# Short six-axis handling robot

**Who and why**
- For small machine shops and packing lines that load lathes, move castings or fill trays by hand.
- They need a compact six-axis industrial arm that works close to a machine and reaches in through its door.

**Performance**
- Payload 10 kg; reach 1,098 mm, base axis to wrist centre.
- Load moments: 26 N m about axes four and five, 11 N m about axis six.
- Speed: at least 250°/s on axes one to three, 375°/s on four and five, 600°/s on six.
- The base turns at least 300° in all; the wrist bends at least 120° each way.
- Repeatability ±0.05 mm.
- With the wrist straight, the last 300 mm before the wrist centre passes an opening 220 mm wide and 160 mm high.

**Site**
- Mass up to 150 kg.
- Protection IP54, indoors, with oil mist.
- 200 V three-phase from our cabinet; 1 kW average draw; no forced cooling.
- It holds its load when power fails, and knows its position after a year switched off.
- After a full-speed overrun on axes one to three, a technician restores the stops on site with cheap parts.
- Compressed air and tool signals are available near the elbow.

**Must fit**
- Four M16 floor anchors on a 250 mm square.
- Tools to ISO 9409-1-40-4-M6.

**Business**
- 400 robots a year.
- Direct cost up to €14,000, without the cabinet.
- New tooling up to €100,000.
- The maker is a foundry and machine shop that cuts its own gears. It cannot grind gear teeth after hardening.

The designer's answer:

**What the load asks of each joint**

I number the axes J1 to J6 from the floor. A 26 N m moment from 10 kg puts the load's centre 265 mm beyond J5. With the arm stretched level, that is about 1.2 m from J2 and 0.8 m from J3. The load alone gives 10 × 9.81 × 1.2 = 118 N m at J2 and 79 N m at J3. With estimated link masses the totals are about 365 and 160 N m. J1 carries no gravity torque, but has to accelerate roughly 45 kg m².

**An open arm without a balancer**

A parallel linkage would keep the elbow motor low, but adds links and bearings and limits how far the arm folds back. A cycloidal reducer rated at 412 N m holds the J2 load unaided, so I put the J2 and J3 drives at their joints.

The links are 150 mm forward to J2, 400 mm to J3, 200 mm up and 510 mm along to J5. That reaches 150 + 400 + √(200² + 510²) = 1,098 mm.

The lower arm stands on one side only. A yoke would share the load between two sides, but needs a second bearing line at each joint. The offset puts about 70 N m of twist into a single arm, and a closed box section suits that.

Moving links are A356 aluminium, because their weight returns as torque at J2 and J3. The pedestal does not move, so it is cast iron.

**Cables through a turning base**

A motor on the J1 axis would be simplest, but would block the middle. I set it 100 mm aside. A 27-tooth pinion drives a 73-tooth gear on a hollow reducer of 32.54 to 1, 88 to 1 in all. Fourteen lines rise through a 44 mm tube and twist between two clamped rubber inserts; at the lower end the air hose is held by its own union instead.

Hollow reducers at J2 and J3 would hide the harness there too. The cost aim decides for solid ones, with ten lines in a fabric sleeve outside the arm. The sleeve can snag. That stays open until the buyer says what stands near the arm; it may need a guard. Air and tool signals end at a plate on the elbow.

**Torque and speed at the big joints**

J1 and J2 each have an 8.2 N m motor; J3 has one of 3.1 N m. At J2, 8.2 × 105 = 861 N m, so the reducer's 412 N m is the limit. At J3, 3.1 × 81 = 251 N m against a reducer rating of 167. Peaks of 1,200, 1,020 and 410 N m are for acceleration. J2 turns at 280°/s with its motor at 4,900 of 5,000 rpm.

**A wrist that passes the opening**

A J5 motor outside the fork fails. The fork's joint faces are 128 mm apart and the motor with its cap is 107 mm long: 235 mm before any gearing. So the motor lies across the forearm, 182 mm behind J5, and spur gears carry the drive forward.

Driving J6 from the forearm would need bevel gears through the J5 axis. Instead its motor rides in the tilting housing, with a 50 to 1 strain wave set. Its leads must then cross J5. They become two flat bands wound 3.5 turns on a spool, and ±140° takes them only from 3.1 to 3.9 turns.

**Teeth that cannot be ground**

Two more precision reducers would solve J4 and J5, but the cost aim favours gears from our own hobbing machine. The two axes share pinion shafts and the wheels pressed onto them. The ratios are 79 and 62 to 1, so the 0.8 N m motors give 63 and 50 N m before losses; I rate the joints at 55 and 44.

Hobbed, hardened teeth need play: 1.25 × 0.075 = 0.09 mm in the last mesh. A sprung scissor plate on each last wheel takes it up. Four springs of 212 N give 39 N m at J4, on a 46 mm radius, and 27.6 N m at J5, on 32.5 mm. The J5 figure barely exceeds the 26 N m load, and hard acceleration will open that mesh. J5 needs stronger springs or a limit on its acceleration.

**Six motors from three sizes**

Complete motors would save bench work. I use bought stators, rotors and brakes in our own turned parts, which uses the shop's trade and gives all three sizes one layout. Their heat leaves through the flanges into the links, so there is no fan.

Each motor has a spring-applied brake and an absolute encoder that counts turns on a battery. Six boards at 10 µA drain a 2,500 mAh cell in about 4.8 years.

**Stops that are meant to bend**

A rigid stop would pass an overrun into a casting. J1 has a replaceable steel block whose tongue meets a bolt head. J2 and J3 have soft S355 pins, 22 and 15 mm thick, under TPU sleeves. While they bend, the estimated loads are 37, 36 and 14 kN. A bent pin is driven out through a hole behind it.

J5 has a pin in a groove. J4 and J6 have no hard stop and rely on the controller.

**Castings for 400 a year**

Die-casting tools for links this size would consume the tooling budget. Sand casting needs only patterns and cores; it asks for draft, and 3 mm of stock on most machined faces. The tilting housing is investment cast, because its 63 mm square tunnel stays unmachined round a 60 mm motor.

Brackets are laser-cut and bent. Gears are turned, hobbed and case-hardened, then ground on seats, bores and seal tracks, but not on the teeth. The encoder caps, six per robot in three sizes, are small enough for simple moulds. The cable spool is printed in nylon powder without a tool.

**Assembly and service**

Each motor is built on the bench before it is fitted. Pressed-on pinions go on while the shaft's tail is bare and can be backed up; magnet and encoder follow. On the robot itself, pedestal, J1 reducer and turret are stacked first. The J2 and J3 reducers are bolted to the lower arm before it meets its neighbours, because their screws enter from the motor's side.

The two slow stages of J4 and J5 are meshed on the bench and inserted as sets. Apart from J6's own leads, which go in with its motor, the harness is laid last, with its covers off; the elbow's rear cover is slotted to pass over it. Grease ports are plugged from outside.

**Check against the brief**

- Payload and moments: the drives meet them by calculation (J2 365 of 412 N m, J4 26 of 55, J5 26 of 44, J6 11 of 16), except at J3, which is to be tested: it needs about 160 of its 167 N m, and the link masses are estimates. If the links weigh more, J3 must get a larger reducer. The tipping loads on the joints' bearings are to be tested too.
- Reach: met, 1,098 mm.
- Speed: met by motor speed: 290, 280, 315, 420, 420 and 720°/s, for 250, 375 and 600. J6 then uses all of its motor's 6,000 rpm.
- Travel: met, ±170° at the base (300° in all asked) and ±140° at the wrist (±120°). The controller must narrow J3 where the elbow would meet the turret.
- Repeatability: to be tested. Remaining play is about 0.06 mm at the flange from J5, and 0.05 mm at full reach from the J1 gears. The play of J4 and the bought reducers must be added before release.
- Opening: met, 191 by 124 mm over covers and plugs, in 220 by 160.
- Mass: about 130 kg by estimate, within 150; to be weighed.
- Supply: met, all six motors are for 200 V.
- IP54 in oil mist, and 1 kW without forced cooling: to be tested.
- Holding: met by calculation. The J2 brake holds 16 × 105 = 1,680 N m against 365, J3's 567 against 160, J4's 103 and J5's 80 against 26, and J6's 65 against 11.
- Position after a year off: met by the battery calculation, 4.8 years.
- Overrun repair: to be tested. The force to drive out a pin with 0.05 mm of interference must be worked out first.
- Air and signals: met, at the elbow's socket plate.
- Anchors and tool face: met, 18 mm holes on a 250 mm square, and four M6 on a 40 mm circle.
- Cost and tooling: not costed; parts and labour are to be priced against €14,000, and tooling against €100,000. Solid reducers, our own wrist gears and sand castings serve them. Some casting edges still need scraping by hand, which costs labour.

design.py (build123d, millimetres) builds the pieces and their assembly, and ends with product, the parts list, where each made piece names the folder of its shop programs. Its other words: bodies: what moves as one, the first standing still; joins: how the copies of a body hold; joints: a tree, each at 0 in the pose drawn; couples: gears, screws, belts and cables; cables: drawn only; order: each copy with the way it comes from, and how far; show: about six seconds of the product at work; stands: false if it is held, hung or bolted down; mounted: what a wall, door or bench holds; yearly: how many are made in a year; spec: the ratings, loads, sizes and flows of such a product; drives: what moves each axis; tools: tool points with their payload. Part 1 of 6:

FILE: design.py
"""Six-axis handling robot: 10 kg payload, 1,098 mm reach, 130 kg."""

import functools
import math
from bisect import bisect
from collections import defaultdict, namedtuple
from itertools import accumulate
from types import SimpleNamespace

from build123d import *


# ---- Axes and pose. Each casting is drawn in its link's frame: y runs along J2, J3 and J5, to the robot's left.
SHOULDER_X, SHOULDER_Z = 150, 450
ARM_LENGTH = 400  # J2 to J3
ELBOW_RISE = 200  # J3 to the J4 line
FOREARM_LENGTH = 510  # J3 to J5, along that line
FLANGE_X = 100  # J5 to the tool face
ARM_LEAN, FOREARM_PITCH = 16, 8  # back from upright; up from level

# ---- Shop sizes
STOCK = 3  # left on cast faces that are machined
DRAFT = 1.5
LEAD_IN, SEAL_LEAD_IN = 0.5, (1, 30)  # a bore's chamfer; where an O-ring slides in, its width and angle
PRESS = 0.04  # interference between two made pieces
SLIP, REDUCER_FIT, CENTRED = 0.04, 0.02, 0.01  # play of a pilot, off the shaft; of a cycloidal reducer's; of the strain wave set's
TIGHT = {6: 0.016, 8: 0.02, 10: 0.02, 14: 0.03, 19: 0.03}  # interference of a keyed hub, by its bore: twice IT6
SNUG, WIDE_SNUG = 0.008, 0.015  # interference of a bearing's ring (k5, K7); of a ball bearing's bore of 40 or more
SLIDING, BONDED, PIN_GRIP = 0.01, 0.03, 0.03  # play of a ball bearing's outer ring (H7); of a seat for retaining compound; interference of the stops' large pins
END_FLOAT, CLAMP_GAP, SHIM = 0.3, 0.2, 0.3  # behind the centre gear's bearing; under a ring that clamps a bearing; the shim that sets J5's preload
DOWEL_SLOT = (1, 0.02)  # where a first dowel or a pilot already sets the place, a dowel lies in a slot that is so much longer and wider than it
NIP = 0.02  # the clamp disc closes this gap, and then lies flat on the tool flange
PITCH = {2.5: 0.45, 3: 0.5, 4: 0.7, 5: 0.8, 6: 1, 8: 1.25, 10: 1.5, 12: 1.75}
CLEARANCE = {2.5: 2.9, 3: 3.4, 4: 4.5, 5: 5.5, 6: 6.6, 8: 9, 10: 11}
COUNTERBORE = {2.5: 5, 3: 6, 4: 8, 5: 9.5, 6: 10.5, 8: 14, 10: 17}
CAP_HEAD = {2.5: (4.5, 2), 3: (5.5, 2.5), 4: (7, 3), 5: (8.5, 4), 6: (10, 5), 8: (13, 6), 10: (16, 8), 12: (18, 10), 16: (24, 14)}  # ISO 4762: head, key
PLUG_D, PLUG_PITCH, PLUG_LENGTH, PLUG_COLLAR, PLUG_HEAD = 8, 1, 8, 12, 3  # DIN 908 M8x1
CORD, THIN_CORD, GROOVE, GASKET = 2.5, 1.5, 2, 0.5  # O-rings of the reducers; the others, and the width of their groove; flat gaskets
SQUEEZED = 0.8  # what is left of a seal's thickness once it is fitted
GASKET_SEATED = SQUEEZED * GASKET
SEAL_WASHERS, PLUG_RING = {5: (5.7, 9, 1), 6: (6.7, 11, 1), 10: (10.7, 16, 1.5)}, (8.2, 11.5, 1)  # bore, outside, thickness
MARK_WIDE, MARK_DEEP = 2, 1  # zero marks: those on two neighbouring links line up when the lower arm is upright and the rest level and straight ahead

# ---- Bearings and seals: bore, outside, width
BALL_BEARINGS = {"698": (8, 19, 6), "6900": (10, 22, 6), "6000": (10, 26, 8), "6001": (12, 28, 8), "6003": (17, 35, 10), "6004": (20, 42, 12),
                 "6204": (20, 47, 14), "6808": (40, 52, 7), "6812": (60, 78, 10)}
J4_BEARING, J6_BEARING = (70, 100, 13), (40, 65, 10)  # crossed rollers
Spring = namedtuple("Spring", "bore outside thick high free newtons sold_for")  # a wave washer: high as it is fitted, free as it is sold
WAVE_WASHERS = {"698": Spring(15.3, 18.6, 0.25, 1, 1.9, 25, 626), "6900": Spring(17.8, 21.6, 0.3, 1.2, 2.06, 30, 608),
                "6001": Spring(23, 27.6, 0.3, 1.4, 3.42, 40, 6001), "6004": Spring(35, 41.6, 0.5, 2, 4, 75, 6004)}
J1_TUBE_SEAL, J4_SEAL, J4_TUBE_SEAL, J5_SEAL, J6_SEAL = (50, 68, 8), (90, 110, 8), (40, 52, 7), (40, 47, 4), (50, 62, 5)
J1_TUBE_RING, J4_WHEEL_RING, J4_ROOT_RING, NOSE_RING, NOSE_CAP_RING = 54, 64, 84, 62, 68  # bores of thin O-rings

# ---- Servo motors. The flange's face lies on z = 0 and the shaft points to +z
Motor = namedtuple("Motor", "side corners flange pilot pilot_play o_ring pcd screw length ring_r ring_screw stator stack winding air seat front rear seal shield shrink "
                            "end shoulder tip key end_screw brake brake_pcd brake_screw brake_seat brake_key dome dome_high rim_high wall socket_x")
LARGE = Motor(side=130, corners=172, flange=20, pilot=110, pilot_play=0.03, o_ring=112, pcd=145, screw=8, length=182, ring_r=64, ring_screw=5, stator=115, stack=50, winding=10, air=87,
              seat=30, front="6204", rear="6004", seal=(20, 35, 7), shield=17, shrink=0.09, end=16, shoulder=18, tip=52, key=(5, 25), end_screw=6,
              brake=(102, 45), brake_pcd=90, brake_screw=5, brake_seat=19, brake_key=(6, 14), dome=86, dome_high=34, rim_high=7, wall=2.5, socket_x=53)
MEDIUM = Motor(side=100, corners=131, flange=16, pilot=80, pilot_play=REDUCER_FIT, o_ring=82, pcd=115, screw=6, length=138, ring_r=48.5, ring_screw=4, stator=85, stack=30, winding=8, air=63,
               seat=24, front="6003", rear="6001", seal=(17, 30, 7), shield=12, shrink=0.09, end=14, shoulder=14, tip=44, key=(5, 20), end_screw=5,
               brake=(80, 36), brake_pcd=70, brake_screw=4, brake_seat=10, brake_key=(3, 10), dome=70, dome_high=28, rim_high=6, wall=2.5, socket_x=0)
SMALL = Motor(side=60, corners=80, flange=9, pilot=25, pilot_play=CENTRED, o_ring=28, pcd=70, screw=4, length=90, ring_r=28.9, ring_screw=2.5, stator=50, stack=28, winding=5, air=36,
              seat=16, front="6900", rear="698", seal=(10, 16, 4), shield=9, shrink=0.06, end=8, shoulder=12, tip=23, key=(2, 8), end_screw=0,
              brake=(48, 28), brake_pcd=42, brake_screw=3, brake_seat=6, brake_key=(2, 8), dome=47, dome_high=17, rim_high=3.5, wall=2, socket_x=0)
PILOT_HIGH, STATOR_RIM, AIR_GAP, BRAKE_ROOM = 3, 2, 0.6, 2.5
SHIELD_PIN = (3, 12)  # two hold the shield when its frame is hot
STATOR_PLAY = 0.05  # for epoxy: the stator is bonded into its frame, and cured hot
EARTH_CORNER, EARTH_LUG_TURN = -22.5, 105  # seen from behind: the frame's corner that has the earth screw, and the way that its lug points
MAGNET_D, MAGNET_HIGH, MAGNET_GAP = 6, 2.5, 2.5  # the gap takes the sensor chip
HOLDER_D, HOLDER_LONG, HOLDER_BORE, HOLDER_SEAT, HOLDER_POCKET = 9, 8, 5, 4, (6.1, 2)  # a brass sleeve centres the magnet and keeps it off the steel shaft
CAP_LIP, CAP_LIP_THICK, CAP_LIP_PLAY = 2.4, 1.2, 0.04  # the cap's spigot in the frame
BOARD_D, BOARD_THICK, BOARD_SCREWS_X, BOARD_HOLE, BOARD_POST, BOARD_POST_D, BOARD_PLUG_X = 39, 1.6, 15, 2.3, 7, 4.6, -11
CAP_SOCKET_D, NUT_THICK, LUG_THICK = 10, 3, 0.8
Socket = namedtuple("Socket", "flange thick screws screw screw_length port wide high lead reach")  # on a motor's frame; its cable leaves at the height lead, reach from its middle
POWER_SOCKET = Socket(flange=(26, 26), thick=3, screws=[(10, 10), (10, -10), (-10, 10), (-10, -10)], screw=3, screw_length=10, port=16, wide=22, high=24, lead=15.5, reach=11)
SMALL_SOCKET = Socket(flange=(12, 22), thick=2, screws=[(0, 8), (0, -8)], screw=2.5, screw_length=8, port=7.5, wide=11, high=13, lead=7, reach=24)

# ---- Gears: module, teeth, and what a tooth is thinned by, in modules
Gear = namedtuple("Gear", "module teeth thinned", defaults=(0.025,))
J1_PINION, J1_WHEEL, J1_FACE = Gear(2, 27), Gear(2, 73), 16
PINION, SECOND_WHEEL, FIRST_WHEEL = Gear(1.25, 17), Gear(1.25, 63), Gear(1, 72)  # shared by J4 and J5
J4_PINION, J4_WHEEL = Gear(1, 22), Gear(1.25, 111, 0.05)
J5_PINION, J5_IDLER, J5_WHEEL = Gear(1, 18), Gear(1, 32), Gear(1.25, 71, 0.05)
FACE, GEAR_GAP, GEAR_ROOM = 10, 1, 2  # face width; between two planes of gears; round their tips
Scissor = namedtuple("Scissor", "gear hub groove ring springs_r")  # diameters of the wheel's hub, of the groove in it and over the retaining ring
J4_SCISSOR, J5_SCISSOR = Scissor(J4_WHEEL, 70, 68.6, 76, 46), Scissor(J5_WHEEL, 44, 42.8, 49, 32.5)
SCISSOR_THICK, SCISSOR_WEB, SCISSOR_PLAY, SCISSOR_RING = 4, 2, 0.03, 0.8  # the plate; what is left of it under the ring; its play on the hub; the ring's thickness
SCISSOR_SPRING = SimpleNamespace(outer=10, wire=2, coils=6, free=24, fitted=20)  # 212 N
SPRING_ANGLES, SPRING_SUNK, SPRING_POCKET, SPRING_TRAVEL = (45, 135, 225, 315), 2.6, (12.4, 3), 0.25  # its middle lies so far in the wheel; width and cutter; how far the plate can follow
# A rib on the plate lies in a groove of the wheel, so that the two part on the springs' axes and each seats half of a ground end
SCISSOR_RIB, SCISSOR_GROOVE = (9, SPRING_SUNK - 0.1), (10, SPRING_SUNK + 0.1)  # width and height; width and depth
SECOND_FACE = FACE - SCISSOR_THICK
WHEEL_SEAT, WHEEL_KEYS = 14, {FACE: (3, 8), SECOND_FACE: (3, 6)}
SHAFT_BEARING, OUTPUT_BEARING = "6900", "6000"  # the larger one stands beside the last pinion
J1_RATIO, J2_RATIO, J3_RATIO, J6_RATIO = 32.54, 105, 81, 50  # of the bought reducers

# ---- Pedestal
FOOT, FOOT_HIGH, FOOT_REACH, FOOT_CORNER = 283, 18, 62, 17
ANCHOR_SQUARE, ANCHOR_HOLE, ANCHOR_FACE = 250, 18, 40  # for M16 anchors
ANCHOR_D, ANCHOR_PITCH, ANCHOR_GRIP = 16, 2, FOOT_HIGH - 1
PEDESTAL_HIGH, PEDESTAL_LOW_R, PEDESTAL_TOP_R, PEDESTAL_FLATS = 215, 156, 127, 279
PEDESTAL_WALL, PEDESTAL_DECK = 11, 26
PANEL_X, PANEL_BOX_WIDE, PANEL_BOX_HIGH = -136, 154, 198
PANEL_Z, PANEL_WIDE, PANEL_HIGH, PANEL_THICK, WINDOW_WIDE, WINDOW_HIGH = 106, 126, 158, 5, 94, 126
INLET_AT, INLET_SIZE, INLET_HOLES, INLET_WINDOW = (18, 0), (43, 113, 27), (32, 103), (35, 82)  # size 16 B heavy-duty connector
BATTERY_AT, BATTERY_SIZE, BATTERY_HOLES, BATTERY_LEAD = (-24, 16), (36, 88, 34), (24, 77), 8
AIR_AT, EARTH_AT, AIR_D = (-32, -46), (-11, -50), 14
EARTH_EAR, EAR_SEAT, EAR_THICK, EAR_SCREW_AT = (22, 19), 8, 12, (33, -52)  # in the window's corner, so far under the panel, for the pedestal's own earth screw
J1_STOP_R, J1_STOP_BOSS, J1_MARK_X = 123, 28, -117
LOCATING_FACE, DRAIN = (-78, 30, 1.5), (10, 2)  # on the edge of the right rear foot: middle, length, depth; a notch under the panel: width and height

# ---- J1: a hollow cycloidal reducer
J1_RING_D, J1_RING_LOW, J1_RING_HIGH, J1_SPIGOT, J1_CARRIER_D, J1_CARRIER_SINK, J1_CARRIER_HIGH = 222, 3, 51, 182, 176, 6, 62
J1_CARRIER_PCD, J1_CASE_PCD, J1_CASE_ANGLES = 140, 205, (22.5, 45, 135, 157.5, 202.5, 225, 247.5, 270, 292.5)
J1_SLEEVE_D, J1_SLEEVE_HIGH, J1_SLEEVE_PCD, J1_WHEEL_LOW = 90, 65, 78, 77
J1_TUBE_BORE, J1_TUBE_FLANGE, J1_TUBE_FLANGE_THICK, J1_TUBE_PCD = 44, 80, 6, 66
# Grease goes in over the reducer, down through it into the sump in its carrier, and out at the pedestal's rear; the plug in the turret's roof is the vent
J1_SUMP_D, J1_GREASE_R, J1_GREASE_WAY, J1_OUTLET_Z, J1_OUTLET_BOSS = 110, 51, 8, 199, (28, 10)  # the boss: its width, and its height over the port
BOOT_FOOT, BOOT_WALL, BOOT_D, BOOT_CONE = 8, 2, 62, (20, 50)  # the boot over the tube's mouth; its cone runs between these heights over its sole

# ---- Turret
TURRET_LOW = PEDESTAL_HIGH + J1_RING_HIGH
DECK_R, DECK_RIM_Z, DECK_TOP_Z, PAD_Z, PAD_WIDE = 123, 316, 332, 345, 140
J1_MOTOR_Y = J1_PINION.module * (J1_PINION.teeth + J1_WHEEL.teeth) / 2
J1_GEAR_ROOM_D, J1_GEAR_ROOM_Z, J1_PINION_BAY, J1_PINION_BAY_Z, PINION_WASHER = 160, 311, 66, 285, (6.6, 24, 5)
J1_INLET_Z, J1_VENT, J2_INLET_Y = 330, (-30, -65, 323), -70  # for grease
SHOULDER_OUTLINE = [(52, 300, 12), (52, 512, 30), (90, 548, 30), (210, 548, 24), (236, 520, 30), (248, 470, 40), (250, 394, 14), (202, 302, 24), (120, 276, 20)]
SHOULDER_THICK, J2_MOTOR_Y, J2_BAY = 98, -36, 146
SHOULDER_POCKET, SHOULDER_POCKET_DEEP = [(84, 338, 10), (128, 338, 10), (134, 302, 10), (188, 318, 12), (221, 386, 8), (84, 386, 8)], 44  # from the left
STAY_LUG, BUTTRESS = (2, 48, 130), (56, 96, 112, 378)  # x from, x to, reach to the right, top
STAY_Z, STAY_SEAT, STAY_THREAD = 286, 27, (10, 22)  # for the transport stay; no lifting point
EYE_SPACING, EYE_Y, EYE_SEAT, EYE_Z, EYE_THREAD = 84, -20, 28, 545, (10, 24)  # two upright M10 eye bolts lift the robot, its arm folded forward
# The stop block's tongue is meant to bend: it gives at about 37 kN, well under what shears the stop screw, and takes an overrun at full speed in about 10 degrees
STOP_BLOCK_X, STOP_BLOCK_Z, STOP_BLOCK_WIDE, STOP_BLOCK_THICK, STOP_TONGUE, STOP_SCREWS = -116, (219, 307), 72, 16, (20, 45, 26), (11, (277, 299))  # the tongue: tip, length, root
STOP_DOWEL, STOP_DOWELS, STOP_DOWEL_HOLE = (10, 40), [(26, 288), (-26, 288)], 10.1  # any spare block goes onto the dowels
# The stop pins of J2 and J3 are mild steel under a urethane sleeve, and are meant to bend. An overrun at full speed with 10 kg brings 520 J to J2's, which gives
# at 36 kN and bends 37 degrees, and 143 J to J3's, which gives at 14 kN and bends 32. A bent pin is driven out through the hole under it
Buffer = namedtuple("Buffer", "d high pin sunk hole")  # the sleeve
J2_BUFFER, J2_BUFFER_R, BUFFER_GRIP, SLEEVE_GRIP = Buffer(d=30, high=34, pin=22, sunk=48, hole=10), 111, 0.05, 0.5  # interference of a pin in its seat, and in its sleeve
HOOD_X, HOOD_Z, HOOD_PROFILE = 55, (430, 506), [(53, -14), (53, -61), (-73, -61), (-89, -45), (-89, -8)]
CLIP_X, CLIP_Z = -59, 442  # on the hood's inside
BRACKET_LEG, BRACKET_FOOT, BRACKET_SPANS, BRACKET_HOLES = 62, 28, [(-24, 24), (-10, 24)], [(20, -3), (20, 11)]  # carries a clip at each end of J1's twist
TURRET_STUD, PANEL_STUD, TURRET_BRACKET_Z = (21, 15), (40, -15), 403
TURRET_GRIP_Z = TURRET_BRACKET_Z + TURRET_STUD[1]

# ---- J2 and J3: solid cycloidal reducers
Reducer = namedtuple("Reducer", "d thick spigot sink pcd first screw screw_length carrier out out_pcd out_screws out_screw out_length hub nose")
J2_REDUCER = Reducer(d=190, thick=32, spigot=160, sink=20, pcd=175, first=15, screw=8, screw_length=65, carrier=141, out=38,
                     out_pcd=100, out_screws=12, out_screw=10, out_length=65, hub=34, nose=26)
J3_REDUCER = Reducer(d=145, thick=27, spigot=118, sink=18, pcd=133, first=0, screw=6, screw_length=65, carrier=105, out=33,
                     out_pcd=72, out_screws=12, out_screw=8, out_length=55, hub=26, nose=20)
CARRIER_SINK, REDUCER_SCREWS, CASE_GRIP, INPUT_NOSE = 3, 12, 50, 40
SPIGOT_RING = 6  # the case's O-ring lies so far down its spigot, clear of the bolt circle

# ---- Lower arm; sizes along J2 are measured to the right of the robot's middle
J3_SEAT = 122
J2_FACE, J3_FACE = SHOULDER_THICK + J2_REDUCER.out - CARRIER_SINK, J3_SEAT + J3_REDUCER.out - CARRIER_SINK
ARM_INNER, ARM_PARTING, ARM_OUTER, ARM_SLOPE, ARM_ROUND, ARM_WALL = 140, 156, 198, 7, 26, 7
J2_HUB_R, J3_HUB_R, J2_HUB_TURN, J3_HUB_TURN = 91, 74, 36, 38  # how far each hub's rim turns in toward the beam
ARM_WAIST_Z, ARM_WAIST = 190, [(57, 95), (47, 600), (46, 50)]  # half width and radius at the lower hub, at the waist and at the upper hub
DISH_DEEP, J2_DISH, J3_DISH = 7, (56, 44), (42, 32)  # radii at the rim and at the floor
ARM_STEP, ARM_ROOM, CORE_HOLES_Z, CORE_HOLE = (268, 292), (62, 292), (158, 240), 30
ARM_PLUGS_Z = (80, 281)
J2_GREASE_X, J2_GREASE_Y, J2_GREASE_WAY_X, ARM_TAB = 66, 187, 61, (56, 104, 44, 26)
J2_RIB, J2_RIB_Y, J2_RIB_WIDE = (-81, 11), 120, 18  # its ends, at these angles from the arm's line, meet the buffer
J3_STOP_R, J3_STOP_ANGLE, J3_BUFFER = 92, 28, Buffer(d=20, high=26, pin=15, sunk=40, hole=8)
J3_DOG = SimpleNamespace(d=16, sunk=32, high=12, flats=10, root=3)  # the arm's pin, which meets that buffer; its flats lie along the arm
CLAMP_X, CLAMP_SEAT, CLAMP_Z, CLAMP_FOOT_Z, CLAMP_SCREWS_Z, CLAMP_INSIDE, CLAMP_FOOT = 2, 197, (126, 236), (166, 206), (177, 195), 45, 17
CLAMP_EARS = (16, 6)  # its back is wider at both ends: over this length, and by so much on each side
SHEET, HEAVY_SHEET = 2, 4  # each is bent at a radius of its thickness
SLEEVE_D, LOOP_D = 42, 56
TIE, TIE_HEAD, TIES_Z, TIE_HOLE, TIE_HOLES_APART = (3.6, 1.2), (4.6, 6.4, 6.2), (155, 209), 6, 19  # strap: width and thickness

# ---- Elbow housing and J4 gear case. The case's outline and spots are y and z from the J4 line
ELBOW_HUB_R, J3_MOTOR_Y = 76, -62
J3_INLET = (-72, -92, 16.5)  # for grease
WEB_THREADS = [((100, 60), 8, 18), ((60, 60), 5, 12)]  # for the transport stay and a user's bracket; no lifting points
WEB_OUTLINE = [(0, -38, 8), (58, -38, 8), (96, 22, 20), (112, 58, 20), (112, 112, 6), (12, 112, 8), (-40, 50, 8)]
WEB_Y, WEB_SLOPE = (-117, -65), ((-117, 66), (-74, 112))
BRIDGE_OUTLINE, BRIDGE_X = [(-72, 66, 4), (-40, 66, 10), (30, 96, 6), (30, 111, 3), (-72, 111, 3)], (30, 108)
RAIL_X, RAIL_Y, RAIL_Z = (94, 116), (-70, 120), (67, 135)
CASE_OUTLINE = [(-38, 88, 20), (44, 88, 20), (142, 50, 24), (166, -5, 30), (166, -58, 20), (138, -90, 16), (-24, -96, 20), (-86, -50, 20), (-86, 34, 20)]
CASE_BACK, CASE_FRONT, COVER_RIM, COVER_FRONT, COVER_BOSS, COVER_BOSS_R = 80, 115, 129, 137, 150, (74, 59)
CASE_SCREWS = [(-33, 76), (38, 76), (90, 59), (135, 38), (158, -46), (126, -80), (67, -84), (-15, -85), (-71, -42), (-77, 27)]
CASE_DOWELS, J4_PLUGS = [(26, -84), (152, 0)], [(72, -62), (-68, 14)]
BLANKS_PCD, BLANKS_FIRST, BLANKS_X = 132, 8, 141  # screws that close four spare threads in the cover's boss
J4_SHAFT_BEARINGS, J4_MOTOR_BEARING = (4, -53), 211  # each shaft's direction from the one that it drives
J4_BEARING_X, J4_BOLT_PCD, J4_PILOT, J4_TUBE_SEAT, J4_TUBE_BORE, J4_CLAMP_D, J4_CLAMP_PCD, J4_DOWEL_R = 122, 55, 44, 36, 30, 124, 112, 37
REAR_OUTLINE = [(CASE_BACK + 20, 114, 1), (CASE_BACK + 20, 277, 1), (70, 276, 12), (32, 234, 30), (12, 178, 30), (5, 116, 8)]
REAR_Y, REAR_WALL, SLEEVE_ENTRY, BRANCH_EXIT, BRANCH_D = (-64, 33), 4.5, (52, 147), (44, 196), 32
REAR_SCREWS, REAR_BOSS = [(-48, 250), (18, 256), (21, 126), (-50, 186)], 22
GUARD_PROFILE, GUARD_Y, GUARD_SCREWS = [(117, 102), (117, 63), (98, 63), (55, -28)], (-48, RAIL_Y[1]), [(8, 77), (100, 77)]
SOCKET_PLATE = [(114, 102, 3), (30, 102, 8), (30, -22, 8), (54, -22, 3), (96, 66, 3), (114, 66, 3)]
SOCKET_PLATE_SCREWS, TOOL_SOCKET_AT, TOOL_SOCKET_D, AIR_OUT_AT, TOOL_EARTH_AT = [(105, 76), (105, 94)], (62, 80), 20, (60, 52), (84, 92)

# ---- Forearm, from J3 along the J4 line
ROOT_X, ROOT_WALL, CROTCH_X, FOREARM_WALL = 152, 24, 398, 7
FOREARM_ROWS = [(149, 57, 57, 57, 2, 2), (165, 55, 55, 55, 2, 2), (195, 53, 53, 53, 2, 2), (230, 53, 53, 53, 2, 2), (270, 55, 57, 55, 2.1, 2.8),
                (315, 59, 62, 58, 2.4, 4), (355, 59.5, 63, 59, 2.4, 4.5), (CROTCH_X, 59.5, 63, 59, 2.4, 4.5)]  # x, half height, right, left, fullness left and right
FORK, RIGHT_FACE, LEFT_FACE = 43.5, 66, 62
FORK_STOCK, FORK_FACED_X = 2, 413  # the tines are milled inside from here on, where the motor plate and the nose pass
RIGHT_OUTLINE = [(262, 0, 14), (314, -58, 24), (345, -62, 60), (540, -62, 24), (568, -36, 24), (568, 36, 24), (540, 62, 24), (345, 62, 60), (314, 58, 24)]
LEFT_OUTLINE = [(281, -43, 12), (553, -43, 42), (553, 43, 42), (281, 43, 12)]
RIGHT_SCREWS = [(277, 0), *[(x, side * z) for x, z in ((322, 50), (398, 54), (465, 54), (548, 40)) for side in (1, -1)]]
LEFT_SCREWS = [(548, 0), *[(x, side * 38) for x in (292, 362, 432, 502) for side in (1, -1)]]
RIGHT_DOWELS, J5_PLUGS = [(360, 53), (500, -55)], [(346, 27), (346, -27), (FOREARM_LENGTH, 0)]
RIGHT_ROOM = [(313, -17, 8), (372, -44, 30), (460, -46, 30), (460, 46, 30), (372, 44, 30), (313, 17, 8)]
RIGHT_FLOOR, RIGHT_COVER_ROOM, RIGHT_COVER_RIM, RIGHT_COVER_TOP, RIGHT_COVER_INSET = 54, 80, 74, 88, 11
LEFT_RIM, LEFT_FLOOR, LEFT_COVER_TOP, LEFT_COVER_WALL, BAY_X = 11, 51, 100, 4.5, (292, 388)
J5_MOTOR_Y, J5_GEARS_Y, J5_BOLT_PCD, TRUNNION_PCD, TRUNNION_BORE = 44, 56, 28, 29, 18
J5_PILOT, J5_RAMP = 36.8, 3.5  # from the pilot of wheel and trunnion a ramp of this length leads the seal's lip onto its track (DIN 3760)
J5_SCREW_ANGLES, J5_DOWEL_ANGLE, TRUNNION_ANGLES = (25, 75, 125), 160, (60, 120)  # to either side; clear of the second wheel and of the cable channel
J5_STOP_R, J5_STOP_PIN, J5_STOP_WAY, J5_STOP_FLOOR, J5_RANGE = 35, (6, 14), 10, 48.5, 140  # a pin in the wheel meets the ends of a groove 3 degrees past the range
CLIP_PAD, CLIP_PAD_Y, J5_CLIP_AT, COUPLER_AT, COUPLER = (400, 440, -26, 26), 56, (410, 21), (430, -17), (20.5, 70)  # in the left tine's trough

# ---- Wrist, from J5 along the J6 line
WRIST_FRONT, WRIST_WIDE, WRIST_PAD, WRIST_PAD_D, TRUNNION_Y = 23.5, 82, 42, 46, 40
WRIST_OUTLINE = [(WRIST_FRONT + 1, 54, 1), (4, 54, 16), (-28, 40, 30), (-105, 37, 12), (-105, -37, 12), (-28, -40, 30), (4, -54, 16), (WRIST_FRONT + 1, -54, 1)]
TUNNEL, TUNNEL_END, CABLE_CHANNEL = 63, -101, (38, 18)
SOCKET_CHANNEL, SOCKET_CHANNEL_END, SPINE_WALL = (44, 25), -92, 4  # reach and width, over the motor's power plug
PLATE_HIGH, PLATE_D, PLATE_FRONT, WRIST_CORNER, PLATE_SCREWS, PLATE_DOWEL_Z = 108, 124, 33, 16, (22, 45), 49
NOSE_D, NOSE_FRONT, NOSE_SCREWS_R, CAP_FRONT, CAP_BOSS_D, CAP_BOSS_FRONT, CAP_PCD, CAP_SCREWS = 84, 83.5, 37, 89, 68, 95, 76, 10
J6_BEARING_X, CLAMP_DISC, CLAMP_DISC_THICK, CUP_WASHER_THICK = 72, 46, 4, 3
WAVE = SimpleNamespace(d=60, wide=6.5, pcd=54, screws=12, teeth_d=43.2, boss=27, bore=10, boss_pcd=19, boss_screws=6, boss_thick=3.6, cup=21.4, hub=18.8)  # size 17
CUP_DOWEL, CUP_DOWEL_PCD, CUP_DOWEL_SUNK = (3, 12), 21.5, 4.5
TOOL_D, TOOL_PCD, TOOL_RECESS, TOOL_RECESS_DEEP, TOOL_PIN = 50, 40, 25, 6, 6  # ISO 9409-1-40-4-M6
CLEAT, CLEAT_X, CLEAT_SEAT, CLEAT_SCREWS_Y, CLEAT_HOLE, CLEAT_ROUND = (30, 32, 20), 55, 39, 10, 8, 3
CLEAT_TIES_X, CLEAT_TIE_HOLE = 9, 4

# ---- Cables: their diameters, and where they rise through J1
POWER_CABLE, J3_CABLE, WRIST_CABLE, ENCODER_CABLE, TOOL_CABLE, AIR_HOSE = 9, 7.5, 5, 4.5, 6, 6
J1_POWER_AT, J1_ENCODER_AT, J2_POWER_AT, J2_ENCODER_AT = (-9, 11), (1, 16), (11, 9), (16, 1)
BUNDLE_PITCH, BUNDLE_FIRST, BUNDLE_AT, TIGHTEST = 9, 290, (-2, -6), 3.05  # the ten for the upper arm, nine round one; the least bend radius, in diameters
BUNDLE_SIZES = {"J3 power": J3_CABLE, "J6 encoder": ENCODER_CABLE, "J5 power": WRIST_CABLE, "J6 power": WRIST_CABLE, "J5 encoder": ENCODER_CABLE, "tool": TOOL_CABLE,
                "J4 encoder": ENCODER_CABLE, "J4 power": WRIST_CABLE, "J3 encoder": ENCODER_CABLE, "air": AIR_HOSE}
# Six leave the rear cover again and four go on through the J4 tube: the place of each in that opening, and where along the opening's axis it turns into it
BRANCH_WAYS = {"J3 power": (-2, -10, 2), "J3 encoder": (-6, 11, -10), "J4 power": (-4, 3, -9), "J4 encoder": (-9, -4, -2), "tool": (10, -2, 10), "air": (3, 4, 8)}
J4_WAYS = {"J5 power": (5, 2, 59), "J5 encoder": (3, 8, 53), "J6 power": (4, -5, 65), "J6 encoder": (-8, -1, 64)}
BAY_WAYS = {"power": (304.5, 18, 72, 27), "encoder": (299, 6, 66.5, 21.5)}  # past the J5 motor, J5's above it and J6's below: x, y from and to, z
ARM_INSERT_Z, INSERT_PROUD = 186, 2  # in the lower arm's clamp; out of the rear cover's walls
INSERT_LONG, INSERT_SQUEEZE = 15, 2  # slit rubber inserts grip the cables; they are so much wider than their seats
Clip = namedtuple("Clip", "d wide band liner rim bend hole screw end arc")  # DIN 3016
CLIP = Clip(d=CLAMP_INSIDE, wide=15, band=1, liner=1.8, rim=1.2, bend=1.5, hole=6.4, screw=34, end=41.5, arc=300)
COUPLER_CLIP = Clip(d=20, wide=12, band=0.8, liner=1.5, rim=1.2, bend=1.2, hole=5.3, screw=17, end=23, arc=295)
CABLE_CLIP = COUPLER_CLIP._replace(d=9, screw=12.5, end=18, arc=275)  # round both of J5's cables
BOOT_NECK = CLIP.d - 2 * BOOT_WALL
CLIP_GAP, STUD = 0.2, (6, 16)  # between the band's two ends; the large clip's stud
# Across J5 the cores of J6's two leads lie side by side, in two screened flat bands, which wind on a spool like a clock spring. J5's range takes the 3.5 turns
# to 3.1 and 3.9; they would be tight on the hub at 3.95, and against the cover at 2.8. The least radius is 8.9 times a band's thickness
BAND_THICK, BAND_WIDE, COIL_R, COIL_TURNS = 1.8, 7.5, (16, 28), 3.5
SPOOL_D, SPOOL_HUB, SPOOL_BORE, SPOOL_HIGH, SPOOL_FLANGE, SPOOL_PCD, SPOOL_SLIT = 54, 30, 15, 20, 2, 23.5, (-9.5, -4.5)
BUSH_LONG, BUSH_WAYS = 8, {"power": (0, 3), "encoder": (0, -3)}  # the grommet in the trunnion, where they are round again

# ---- Sockets and unions: thread, its length, collar, height
CAP_SOCKET, TOOL_SOCKET, AIR_UNION = (CAP_SOCKET_D, 6, 14, 15), (TOOL_SOCKET_D, 16, 28, 12), (AIR_D, 16, 18, 16, AIR_HOSE)
PANEL_NUTS = {CAP_SOCKET_D: 0.75, AIR_D: 1, TOOL_SOCKET_D: 1}  # thread and pitch


# ======== Drawing helpers

RIGHT, FRONT = Plane.XZ, Plane.YZ  # seen from the robot's right (x, z), and from its front (y, z)


def polar(radius, angle, centre=(0, 0)):
    return (centre[0] + radius * math.cos(math.radians(angle)), centre[1] + radius * math.sin(math.radians(angle)))


def circle_of(pcd, count, first=0, centre=(0, 0)):
    return [polar(pcd / 2, first + 360 * k / count, centre) for k in range(count)]


def moved(spots, x=0, y=0):
    return [(a + x, b + y, *rest) for a, b, *rest in spots]


def either_side(radius, angles):
    return [polar(radius, side * angle) for angle in angles for side in (1, -1)]


def flipped(plane):
    """The plane seen from behind; spots on it go through mirrored()."""
    return Plane(plane.origin, plane.x_dir, -plane.z_dir)


def mirrored(spots):
    return [(a, -b, *rest) for a, b, *rest in spots]


def outline(corners, inset=0):
    """A face through corners (x, y, radius), drawn in by inset."""
    points = [Vector(x, y) for x, y, _ in corners]
    turn = math.copysign(1, sum(a.cross(b).Z for a, b in zip(points, points[1:] + points[:1])))
    arcs = []
    for k, point in enumerate(points):
        come, go = (point - points[k - 1]).normalized(), (points[(k + 1) % len(points)] - point).normalized()
        bend = math.atan2(come.cross(go).Z, come.dot(go))
        left, inward = Vector(-come.Y, come.X), (go - come).normalized()
        point += (left + Vector(-go.Y, go.X)) * (turn * inset / (1 + come.dot(go)))
        radius = max(corners[k][2] - inset * turn * math.copysign(1, bend), min(corners[k][2], 3))
        run = radius * math.tan(abs(bend) / 2)
        arcs.append((point - come * run, point + inward * radius * (1 / math.cos(bend / 2) - 1), point + go * run))
    edges = []
    for before, arc in zip(arcs[-1:] + arcs, arcs):
        edges += [Edge.make_line(before[2], arc[0])] if (arc[0] - before[2]).length > 1e-5 else []
        edges.append(Edge.make_three_point_arc(*arc))
    return Face(Wire(edges))


def band(circles, grown=0):
    """The line that a string takes round circles (centre, radius), which are listed anticlockwise."""
    if len(circles) == 1:
        return Wire.make_circle(circles[0][1] + grown).moved(Pos(*circles[0][0]))
    pairs = list(zip(circles, circles[1:] + circles[:1]))
    normals = [math.degrees(math.atan2(b[1] - a[1], b[0] - a[0]) - math.acos((p - q) / math.dist(a, b))) for (a, p), (b, q) in pairs]
    edges = []
    for ((a, p), (b, q)), come, go in zip(pairs, normals[-1:] + normals, normals):
        edges += [Edge.make_three_point_arc(*(polar(p + grown, angle, a) for angle in (come, come + (go - come) % 360 / 2, go))),
                  Edge.make_line(polar(p + grown, go, a), polar(q + grown, go, b))]
    return Wire(edges)


def box_corners(x0, x1, y0, y1, radius):
    return [(x0, y0, radius), (x1, y0, radius), (x1, y1, radius), (x0, y1, radius)]


def square_corners(side, radius, centre=(0, 0)):
    return moved(box_corners(-side / 2, side / 2, -side / 2, side / 2, radius), *centre)


def octagon(flats, radius):
    return [(*spot, radius) for spot in circle_of(flats / math.cos(math.pi / 8), 8, 22.5)]


def prism(plane, corners, start, end, draft=0, inset=0):
    """The outline from start to end along the plane's normal, narrowing toward the end by the draft."""
    near, far = (plane.offset(at) * outline(corners, inset + abs(at - start) * math.tan(math.radians(draft))) for at in (start, end))
    return Solid.make_loft([near.outer_wire(), far.outer_wire()], ruled=True) if draft else Solid.extrude(near, plane.z_dir * (end - start))


def crowned(plane, corners, start, end, draft, radius):
    """A drafted prism with the edge of its narrow end rounded."""
    block = prism(plane, corners, start, end, draft)
    return block.fillet(radius, block.faces().sort_by(Axis(plane.origin, plane.z_dir * (end - start)))[-1].edges())


def spun(points, plane=Plane.XY, radius=0):
    """A solid of revolution about the plane's normal, through (radius, height), with its corners off the axis rounded."""
    face = Face(Wire.make_polygon([(r, 0, z) for r, z in points]))
    if radius:
        face = face.fillet_2d(radius, [corner for corner in face.vertices() if corner.X > 0 and corner.Z > min(z for _, z in points) + 1e-6])
    return Solid.revolve(face, 360, Axis.Z).moved(plane.location)


def rod(plane, spot, d, start, end, draft=0):
    """A round bar from start to end along the plane's normal."""
    far = d / 2 - abs(end - start) * math.tan(math.radians(draft))
    return spun([(0, start), (d / 2, start), (far, end), (0, end)], at_spot(plane, spot))


def at_spot(plane, spot, height=0):
    return Plane(plane.from_local_coords((*spot, height)), plane.x_dir, plane.z_dir)


def section(x, half, z0, z1, n, mid, slope):
    """The outline across X at x: 2 half wide at height mid, z0 to z1 high. n (above, below): 2 an ellipse, 6 nearly square."""
    edges = []
    for high, power in zip((z1 - mid, z0 - mid), n):
        lean = slope * abs(high)
        turns = [k * math.pi / 400 for k in range(401)]
        rise = [abs(math.sin(t)) ** (2 / power) if 0 < k < 400 else 0 for k, t in enumerate(turns)]
        fine = [Vector(x, (half - lean * r) * math.copysign(abs(math.cos(t)) ** (2 / power), math.cos(t)), mid + high * r) for t, r in zip(turns, rise)]
        run = [0, *accumulate((b - a).length for a, b in zip(fine, fine[1:]))]
        spots = [(bisect(run, s := run[-1] * k / 12) - 1, s) for k in range(1, 12)]
        points = [fine[0], *(fine[i] + (fine[i + 1] - fine[i]) * ((s - run[i]) / (run[i + 1] - run[i])) for i, s in spots), fine[-1]]
        ways = [Vector(0, -lean, way * high).normalized() * (run[-1] / 12) for way in (1, -1)]
        edges.append(Edge.make_spline(points, ways, parameters=list(range(13)), scale=False))
    return Wire(edges)


def eased(rows, x):
    """The row at x, on curves that pass through the given rows and never overshoot them."""
    rates = [[(v - u) / (b[0] - a[0]) for u, v in zip(a, b)] for a, b in zip(rows, rows[1:])]
    slopes = [rates[0], *([2 * p * q / (p + q) if p * q > 0 else 0 for p, q in zip(a, b)] for a, b in zip(rates, rates[1:])), rates[-1]]
    k = min(max(bisect([row[0] for row in rows], x) - 1, 0), len(rows) - 2)
    step = rows[k + 1][0] - rows[k][0]
    t = (x - rows[k][0]) / step
    return [(1 + 2 * t) * (1 - t) ** 2 * a + t * (1 - t) ** 2 * step * p + t * t * (3 - 2 * t) * b + t * t * (t - 1) * step * q
            for a, b, p, q in zip(rows[k], rows[k + 1], slopes[k], slopes[k + 1])]


def body(rows, plane, mid, wall=0, span=None, draft=0):
    """A smooth solid through rows (x, half width, low, high, n above, n below); with wall, the room inside it."""
    first, last = span or (rows[0][0], rows[-1][0])
    steps = [eased(rows, first + (last - first) * k / 13) for k in range(14)]
    return Solid.make_loft([plane * section(x, half - wall, low + wall, high - wall, n, mid, math.tan(math.radians(draft))) for x, half, low, high, *n in steps])


# ======== Machined features: each is cut from its plane downward

class Cut(namedtuple("Cut", "kind name on spots d depth through fit pitch size lead_in radial", defaults=(False, False, 0, None, (LEAD_IN, 45), False))):
    """A drilled, tapped or reamed hole, a bore, a pocket, a groove for a seal, a slot along an arc, or a face that is skimmed all over.
    A radial pocket is turned so that its width lies along the line from the plane's origin."""

    def tool(self):
        r, deep = self.d / 2, -self.depth
        if self.kind == "groove":
            return Solid.extrude(Face(band(self.size, r), [band(self.size, -r)]), (0, 0, deep))
        if self.kind == "slot":
            radius, first, last = self.size
            with BuildSketch() as slot:
                SlotArc(Edge.make_three_point_arc(*(polar(radius, angle) for angle in (first, (first + last) / 2, last))), self.d)
            return Solid.extrude(slot.face(), (0, 0, deep))
        if self.kind in ("pocket", "skim"):
            wide, high = self.size
            return Solid.extrude(outline(box_corners(-wide / 2, wide / 2, -high / 2, high / 2, r)), (0, 0, deep))
        wide, angle = self.lead_in
        mouth = [(0, 0), (r + wide, 0), (r, -wide / math.tan(math.radians(angle)))] if self.fit else [(0, 0), (r, 0)]
        if self.through or self.kind == "bore":
            return spun([*mouth, (r, deep), (0, deep)])
        core, end = self.pilot()
        return spun([*mouth, (r, deep), *([] if self.kind == "drill" else [(core / 2, deep), (core / 2, -end)]), (0, -end - 0.18 * core)])

    def pilot(self):
        """Diameter and depth of the hole that is drilled first."""
        if self.kind == "tap":
            return self.d - self.pitch, self.depth + 2 * self.pitch
        return (round(self.d - 0.2, 1), self.depth + 1) if self.kind == "ream" else (self.d, self.depth)

    def within(self, place):
        """The same cut, in the coordinates of the piece that stands at place."""
        return self._replace(on=Plane(place.inverse() * self.on.location))


def drilled(name, on, spots, d, depth, through=True):
    return Cut("drill", name, on, spots, d, depth, through)


def tapped(name, on, spots, d, depth, through=False, pitch=0):
    return Cut("tap", name, on, spots, d, depth, through, pitch=pitch or PITCH[d])


def reamed(name, on, spots, d, depth, through=False):
    return Cut("ream", name, on, spots, d, depth, through)


def bored(name, on, spots, d, depth, fit=False, through=False):
    return Cut("bore", name, on, spots, d, depth, through, fit)


def pocket(name, on, spot, size, depth, cutter=20):
    return Cut("pocket", name, on, [spot], cutter, depth, size=size)


def dowel_slots(on, spots, d, depth, through=False):
    """They point at the plane's origin."""
    long, wide = (d + more for more in DOWEL_SLOT)
    return Cut("pocket", "dowel slot", on, spots, wide, depth + 0.5 * through, size=(long, wide), radial=True)


def dowel_seats(on, spots, d, depth, through=False):
    """A reamed hole for the first dowel, and a slot for the second."""
    (x, y), second = spots
    return [reamed("dowel", on, [(x, y)], d, depth, through), dowel_slots(at_spot(on, (x, y)), moved([second], -x, -y), d, depth, through)]


def arc_slot(name, on, centre, radius, angles, wide, depth):
    return Cut("slot", name, on, [centre], wide, depth, size=(radius, *angles))


def zero_mark(on, spot, size, depth=MARK_DEEP):
    return pocket("zero mark", on, spot, size, depth, MARK_WIDE)


def skimmed(name, face, stock=STOCK):
    return Cut("skim", name, face.offset(stock + 1), [(0, 0)], 20, stock + 1, size=(1400, 1400))


def grooved(on, circles, gap=0):
    """The groove for a thin cord that is laid round the circles, under a face that stands off by gap."""
    return Cut("groove", "seal groove", on, [(0, 0)], GROOVE, SQUEEZED * THIN_CORD - gap, size=circles)


def ring_groove(on, bore, gap=0):
    return grooved(on, [((0, 0), (bore + THIN_CORD) / 2)], gap)


def plug_port(on, spots, depth, above, way=5):
    """A seat for the plug's sealing ring and its thread; in a thick wall a narrower way leads on."""
    seat, thin = bored("plug seats", on.offset(above), spots, PLUG_COLLAR + 1, above), depth < PLUG_LENGTH + 6
    return [seat, tapped("grease ports", on, spots, PLUG_D, depth if thin else PLUG_LENGTH + 1, thin, PLUG_PITCH), *([] if thin else [drilled("grease ways", on, spots, way, depth)])]


def buffer_seat(size, on, spot, wall):
    return [bored("stop pin seat", on, [spot], size.pin, size.sunk, fit=True), drilled("knock-out hole", on.offset(-size.sunk), [spot], size.hole, wall - size.sunk)]


def machine(cuts):
    """Takes the cuts out of the part that is being built."""
    for cut in cuts:
        tool = cut.tool()
        add([tool.moved(at_spot(cut.on, (x, y)).location * Rot(0, 0, math.degrees(math.atan2(y, x)) * cut.radial)) for x, y in cut.spots], mode=Mode.SUBTRACT)


class Screws(namedtuple("Screws", "name on spots d length grip")):
    """Socket screws across a joint. on: the face with the threads, looking toward the heads; grip: from there to the heads."""

    def threads(self, through=0):
        return tapped(self.name, self.on, self.spots, self.d, through or math.ceil(self.length - self.grip + 1.6 * PITCH[self.d]), bool(through))

    def holes(self, sunk=0):
        passing = [drilled(self.name, self.on.offset(self.grip), self.spots, CLEARANCE[self.d], self.grip)]
        return [bored(self.name, self.on.offset(self.grip + sunk), self.spots, COUNTERBORE[self.d], sunk), *passing] if sunk else passing

    def deep_holes(self, sunk, counterbore=0):
        """Counterbored from the heads' side, and drilled from the joint."""
        return [bored(self.name, self.on.offset(self.grip + sunk), self.spots, counterbore or COUNTERBORE[self.d], sunk),
                drilled(self.name, flipped(self.on), mirrored(self.spots), CLEARANCE[self.d], self.grip)]

    def places(self):
        return [at_spot(self.on, spot, self.grip).location for spot in self.spots]

    def within(self, place):
        return self._replace(on=Plane(place.inverse() * self.on.location))


class Turned(namedtuple("Turned", "start outside inside edge ramp groove", defaults=((), LEAD_IN, 0, None))):
    """A piece about z. From start, outside and inside are steps (diameter, up to); its edges are chamfered, and small steps are ramps.
    ramp: the length of a cone from the first outside step up to the second. groove: one for a retaining ring (diameter, from, to)."""

    def side(self, steps, way):
        points = [point for (d, to), begin in zip(steps, (self.start, *(to for _, to in steps))) for point in ((d / 2, begin), (d / 2, to))]
        other = self.inside if way > 0 else self.outside
        ends = [other[k][0] / 2 if other else 0 for k in (0, -1)]
        out = []
        for k, (r, z) in enumerate(points):
            across = ends[0] if k == 0 else ends[1] if k == len(points) - 1 else points[k + 1 if k % 2 else k - 1][0]
            along = points[k - 1 if k % 2 else k + 1][1] - z
            edge = min(self.edge, abs(along) / 3, abs(across - r) / 3)
            corner = [(r - way * edge, z), (r, z + math.copysign(edge, along))][::-1 if k % 2 else 1]
            rise = (r - across) * way if r else 0
            out += corner if rise > 1.2 else [(r, z + math.copysign(min(1, abs(along) / 3), along))] if rise > 0 else [(r, z)]
        if self.ramp and way > 0:
            (_, foot), (d, _) = steps[:2]
            out = [*(spot for spot in out if spot[1] <= foot and spot[0] <= steps[0][0] / 2), (d / 2, foot + self.ramp), *(spot for spot in out if spot[1] > foot + self.ramp)]
        return out

    def solid(self):
        inside = self.side(self.inside, -1) if self.inside else [(0, self.start), (0, self.outside[-1][1])]
        solid = spun([*self.side(self.outside, 1), *inside[::-1]])
        if self.groove:
            d, low, high = self.groove
            return solid - spun([(d / 2, low), (d, low), (d, high), (d / 2, high)])
        return solid


def turned_piece(blank, cuts=()):
    with BuildPart() as piece:
        add(blank.solid())
        machine(cuts)
    return piece.part


def machined(casting, cuts):
    with BuildPart() as piece:
        add(casting)
        machine(cuts)
    return piece.part


def tip_d(gear):
    return gear.module * (gear.teeth + 2)


def apart(a, b):
    return a.module * (a.teeth + b.teeth) / 2


def backlash(a, b):
    return a.module * (a.thinned + b.thinned)

def tooth_gaps(gear, low, high):
    """What the hob takes from a blank: involute gaps of 20 degrees, with a tooth on +x."""
    pitch = gear.module * gear.teeth / 2
    base, root, tip = pitch * math.cos(math.radians(20)), pitch - 1.25 * gear.module, pitch + 1.25 * gear.module
    involute = lambda r: math.tan(a := math.acos(min(base / r, 1))) - a
    half = lambda r: math.degrees((math.pi + 2 * gear.thinned) * gear.module / (4 * pitch) + involute(r) - involute(pitch))
    foot = max(base, root + 0.3 * gear.module)
    radii = [foot + (tip - foot) * share for share in (0, 0.1, 0.3, 0.6, 1)]
    flanks = [[polar(root, side * half(foot) * 0.7), *(polar(r, side * half(r)) for r in radii)] for side in (1, -1)]
    gap = Face(Wire([*(edge for f in flanks for edge in (Edge.make_line(f[0], f[1]), Edge.make_spline([Vector(p) for p in f[1:]]))),
                     *(Edge.make_line(flanks[0][k], flanks[1][k]) for k in (0, -1))]))
    cutter = Solid.extrude(gap.moved(Pos(0, 0, low)), (0, 0, high - low))
    return [cutter.moved(Rot(0, 0, (k + 0.5) * 360 / gear.teeth)) for k in range(gear.teeth)]


def key_depths(key):
    """DIN 6885: how deep a key lies in its shaft and in its hub."""
    return {2: (1.2, 1), 3: (1.8, 1.4), 5: (3, 2.3), 6: (3.5, 2.8)}[key[0]]


def key_seat(d, z, key):
    """The keyway in a shaft, on its +x side."""
    return pocket("keyway", Plane((d / 2, 0, z), (0, 0, 1), (1, 0, 0)), (0, 0), key[::-1], key_depths(key)[0], key[0])


def key_place(d, z, key):
    return key_seat(d, z, key).on.offset(-key_depths(key)[0]).location


def hub_keyway(d, low, high, key):
    return Solid.make_box(d / 2 + key_depths(key)[1], key[0], high - low, Plane((0, -key[0] / 2, low)))


class Wheel(namedtuple("Wheel", "gear blank low high key cuts", defaults=(None, ()))):
    """A turned blank with teeth from low to high, a keyway in its bore if it has a key, and further cuts."""

    def part(self):
        with BuildPart() as wheel:
            add(self.blank.solid())
            add(tooth_gaps(self.gear, self.low, self.high), mode=Mode.SUBTRACT)
            if self.key:
                add(hub_keyway(self.blank.inside[0][0], self.blank.start, self.blank.outside[-1][1], self.key), mode=Mode.SUBTRACT)
            machine(self.cuts)
        return wheel.part


class Folded(namedtuple("Folded", "plane line spans cuts thick ears", defaults=(SHEET, ()))):
    """Bent sheet: line is its middle, seen along the plane's normal, and each leg runs over its span along that normal.
    ears (leg, span, reach): over that span the leg stays flat, and reaches so far past both its ends."""

    def legs(self):
        """Start and end of each flat leg, and the signed angle of each bend."""
        points = [Vector(point) for point in self.line]
        ways = [(b - a).normalized() for a, b in zip(points, points[1:])]
        bends = [math.atan2(a.cross(b).Z, a.dot(b)) for a, b in zip(ways, ways[1:])]
        runs = [0, *(1.5 * self.thick * math.tan(abs(bend) / 2) for bend in bends), 0]
        return [(points[k] + way * runs[k], points[k + 1] - way * runs[k + 1]) for k, way in enumerate(ways)], bends

    def bend_span(self, k):
        return max(self.spans[k][0], self.spans[k + 1][0]), min(self.spans[k][1], self.spans[k + 1][1])

    def part(self):
        legs, bends = self.legs()
        with BuildPart() as sheet:
            for k, ((start, end), (low, high)) in enumerate(zip(legs, self.spans)):
                way = (end - start).normalized()
                side = Vector(-way.Y, way.X) * (self.thick / 2)
                strips = [(Wire.make_polygon([start + side, end + side, end - side, start - side]), low, high)]
                strips += [(Wire.make_polygon([start - way * reach + side, end + way * reach + side, end + way * reach - side, start - way * reach - side]), *span)
                           for leg, span, reach in self.ears if leg == k]
                if k < len(bends):
                    turn = math.degrees(bends[k])
                    centre = end + side.normalized() * math.copysign(1.5 * self.thick, turn)
                    inner, outer = ([centre + (end + s * side - centre).rotate(Axis.Z, turn * share) for share in (0, 0.5, 1)] for s in (1, -1))
                    strips.append((Wire([Edge.make_three_point_arc(*inner), Edge.make_line(inner[2], outer[2]), Edge.make_three_point_arc(*outer),
                                         Edge.make_line(outer[0], inner[0])]), *self.bend_span(k)))
                add([Solid.extrude(self.plane.offset(a) * Face(wire), self.plane.z_dir * (b - a)) for wire, a, b in strips])
            machine(self.cuts)
        return sheet.part


class Flat(namedtuple("Flat", "plane corners thick holes windows", defaults=((), ()))):
    """Flat sheet on its plane, with round holes (spots, diameter) and windows (corners)."""

    def part(self):
        with BuildPart() as sheet:
            with BuildSketch(self.plane):
                add(outline(self.corners))
                for spots, d in self.holes:
                    with Locations(*spots):
                        Circle(d / 2, mode=Mode.SUBTRACT)
                for window in self.windows:
                    add(outline(window), mode=Mode.SUBTRACT)
            extrude(amount=self.thick, dir=self.plane.z_dir)
        return sheet.part


# ======== Where the drives sit, and the screws between the links

def motor_screws(size, place, engaged):
    """The four screws of a motor that stands at place."""
    return Screws("motor screws", flipped(Plane(place)), circle_of(size.pcd, 4, 45), size.screw, size.flange + engaged, size.flange)


def case_screws(size, on):
    """From the motor's side, through the casting whose seat is on, into the reducer's case."""
    return Screws("reducer screws", flipped(on), circle_of(size.pcd, REDUCER_SCREWS, size.first), size.screw, size.screw_length, CASE_GRIP)


def output_screws(size, on):
    """From the motor's side, through the reducer's carrier, into the arm."""
    spots = circle_of(size.out_pcd, size.out_screws, 180 / size.out_screws)
    return Screws("carrier screws", flipped(on), spots, size.out_screw, size.out_length, size.out + size.sink - size.out_screw - 3)


def clip_high(clip):
    """From a clip's seat to the middle of what it holds."""
    return clip.d / 2 + clip.liner + clip.band


def clip_ends(clip):
    return 2 * clip.band + CLIP_GAP


CENTRE = [(0, 0)]
PEDESTAL_TOP = Plane.XY.offset(PEDESTAL_HIGH)
J1_SEAT = PEDESTAL_TOP.offset(-J1_CARRIER_SINK)
PANEL_FACE = Plane((PANEL_X, 0, PANEL_Z), (0, -1, 0), (-1, 0, 0))
J1_CARRIER_SCREWS = Screws("carrier screws", J1_SEAT, circle_of(J1_CARRIER_PCD, 9), 10, 75, J1_CARRIER_SINK + J1_CARRIER_HIGH - 11)
J1_TUBE_SCREWS = Screws("tube screws", J1_SEAT.offset(-J1_TUBE_FLANGE_THICK), circle_of(J1_TUBE_PCD, 4, 45), 4, 12, J1_TUBE_FLANGE_THICK)
PANEL_SCREWS = Screws("panel screws", PANEL_FACE, [(side * (PANEL_WIDE / 2 - 8), row * (PANEL_HIGH / 2 - 8)) for side in (1, -1) for row in (1, 0, -1)], 5, 12, PANEL_THICK)
PEDESTAL_EARTH_SCREW = Screws("earth screw", PANEL_FACE.offset(-EAR_SEAT), [EAR_SCREW_AT], 5, 12, LUG_THICK)
J1_OUTLET_FACE, J1_OUTLET = PANEL_FACE.offset(-2), [(0, J1_OUTLET_Z - PANEL_Z)]
J1_STOP_SCREW = Screws("J1 stop", PEDESTAL_TOP, [(J1_STOP_R, 0)], 12, 30, 0)

J1_CASE_SCREWS = Screws("reducer screws", Plane.XY.offset(TURRET_LOW), [polar(J1_CASE_PCD / 2, angle) for angle in J1_CASE_ANGLES], 10, 55, 40)
J1_WHEEL_SCREWS = Screws("centre gear screws", PEDESTAL_TOP.offset(J1_SLEEVE_HIGH), circle_of(J1_SLEEVE_PCD, 6), 5, 30, 22)
J1_MOTOR = Plane((0, J1_MOTOR_Y, PAD_Z), (-1, 0, 0), (0, 0, -1)).location
J2_SEAT = at_spot(RIGHT, (SHOULDER_X, SHOULDER_Z), SHOULDER_THICK)
J2_MOTOR = Plane((SHOULDER_X, J2_MOTOR_Y, SHOULDER_Z), (0, 0, -1), (0, -1, 0)).location
J1_MOTOR_SCREWS, J2_MOTOR_SCREWS = motor_screws(LARGE, J1_MOTOR, 15), motor_screws(LARGE, J2_MOTOR, 15)
J2_CASE_SCREWS = case_screws(J2_REDUCER, J2_SEAT)
STOP_BLOCK_SCREWS = Screws("stop block screws", Plane((STOP_BLOCK_X, 0, 0), (0, -1, 0), (-1, 0, 0)), [(side * STOP_SCREWS[0], z) for side in (1, -1) for z in STOP_SCREWS[1]], 8, 30, STOP_BLOCK_THICK)
HOOD_SCREWS = Screws("hood screws", Plane((HOOD_X, 0, sum(HOOD_Z) / 2), (0, -1, 0), (-1, 0, 0)), [(28, 24), (28, -24)], 5, 12, HEAVY_SHEET)
INLET_Y = -INLET_AT[0]
TURRET_BRACKET = Plane((HOOD_X, -clip_high(CLIP), TURRET_BRACKET_Z), (-1, 0, 0), (0, 0, 1)).location
PANEL_BRACKET = Plane((PANEL_X, INLET_Y + clip_high(CLIP), PANEL_Z - CLIP.screw - PANEL_STUD[1]), (1, 0, 0), (0, 0, 1)).location
BRACKET_SCREWS = Screws("bracket screws", FRONT, BRACKET_HOLES, 5, 12, HEAVY_SHEET)
TURRET_BRACKET_SCREWS, PANEL_BRACKET_SCREWS = BRACKET_SCREWS.within(TURRET_BRACKET.inverse()), BRACKET_SCREWS._replace(length=8).within(PANEL_BRACKET.inverse())

J2_OUTPUT, J3_OUTPUT = RIGHT.offset(J2_FACE + CARRIER_SINK), at_spot(RIGHT, (0, ARM_LENGTH), J3_FACE + CARRIER_SINK)
J2_ARM_SCREWS, J3_ARM_SCREWS = output_screws(J2_REDUCER, J2_OUTPUT), output_screws(J3_REDUCER, J3_OUTPUT)
CLAMP_SCREWS_X = [CLAMP_X + side * (CLAMP_INSIDE / 2 + SHEET + CLAMP_FOOT - 6) for side in (1, -1)]
CLAMP_SCREWS = Screws("clamp screws", RIGHT.offset(CLAMP_SEAT), [(x, z) for x in CLAMP_SCREWS_X for z in CLAMP_SCREWS_Z], 6, 12, SHEET)

J3_SEAT_FACE = RIGHT.offset(J3_SEAT)
J3_MOTOR = Plane((0, J3_MOTOR_Y, 0), (-1, 0, 0), (0, -1, 0)).location
J3_CASE_SCREWS, J3_MOTOR_SCREWS = case_screws(J3_REDUCER, J3_SEAT_FACE), motor_screws(MEDIUM, J3_MOTOR, 9)
J3_BUFFER_AT = polar(J3_STOP_R, J3_STOP_ANGLE)
J4_FACE = at_spot(FRONT, (0, ELBOW_RISE))  # across the J4 line, above J3
J4_SECOND = polar(apart(J4_WHEEL, PINION), J4_SHAFT_BEARINGS[0])
J4_FIRST = polar(apart(SECOND_WHEEL, PINION), J4_SHAFT_BEARINGS[1], J4_SECOND)
J4_MOTOR_AT = polar(apart(FIRST_WHEEL, J4_PINION), J4_MOTOR_BEARING, J4_FIRST)
J4_MOTOR = at_spot(J4_FACE, J4_MOTOR_AT, CASE_BACK).location * Rot(0, 0, 90)
J4_MOTOR_SCREWS = motor_screws(SMALL, J4_MOTOR, 5)
J4_COVER_SCREWS = Screws("cover screws", J4_FACE.offset(CASE_FRONT), CASE_SCREWS, 6, 25, COVER_RIM - CASE_FRONT)
J4_CLAMP_SCREWS = Screws("clamp ring screws", flipped(J4_FACE.offset(J4_BEARING_X + CLAMP_GAP)), circle_of(J4_CLAMP_PCD, 8, 22.5), 4, 10, 2.9)
BLANKS = Screws("blanking screws", J4_FACE.offset(BLANKS_X), circle_of(BLANKS_PCD, 4, BLANKS_FIRST), 4, 8, 0)
REAR_COVER_SCREWS = Screws("rear cover screws", flipped(FRONT.offset(CASE_BACK)), mirrored(REAR_SCREWS), 5, 20, 12)
GUARD_FIXING = Screws("guard screws", FRONT.offset(RAIL_X[1]), GUARD_SCREWS, 4, 10, SHEET)
SOCKET_PLATE_FIXING = Screws("socket plate screws", flipped(RIGHT.offset(-RAIL_Y[1])), mirrored(SOCKET_PLATE_SCREWS), 5, 12, HEAVY_SHEET)

J4_WHEEL_X = CASE_FRONT - GEAR_GAP - FACE
J4_HUB_X = J4_WHEEL_X - SCISSOR_THICK
J4_SCREWS = Screws("forearm screws", flipped(FRONT.offset(ROOT_X)), circle_of(J4_BOLT_PCD, 8, 22.5), 6, 65, ROOT_X - J4_HUB_X)
J5_AT = (FOREARM_LENGTH, 0)
J5_SECOND = (J5_AT[0] - apart(J5_WHEEL, PINION), 0)
J5_FIRST = (J5_SECOND[0] - apart(SECOND_WHEEL, PINION), 0)
J5_IDLER_AT = (J5_FIRST[0] - apart(FIRST_WHEEL, J5_IDLER), 0)
J5_MOTOR_AT = (J5_IDLER_AT[0] - apart(J5_IDLER, J5_PINION), 0)
J5_MOTOR = at_spot(RIGHT, J5_MOTOR_AT, J5_MOTOR_Y).location
J5_MOTOR_SCREWS = motor_screws(SMALL, J5_MOTOR, 7)
RIGHT_JOINT, LEFT_JOINT = RIGHT.offset(RIGHT_FACE), flipped(RIGHT.offset(-LEFT_FACE))
RIGHT_COVER_SCREWS = Screws("gear cover screws", RIGHT_JOINT, RIGHT_SCREWS, 5, 16, 7)
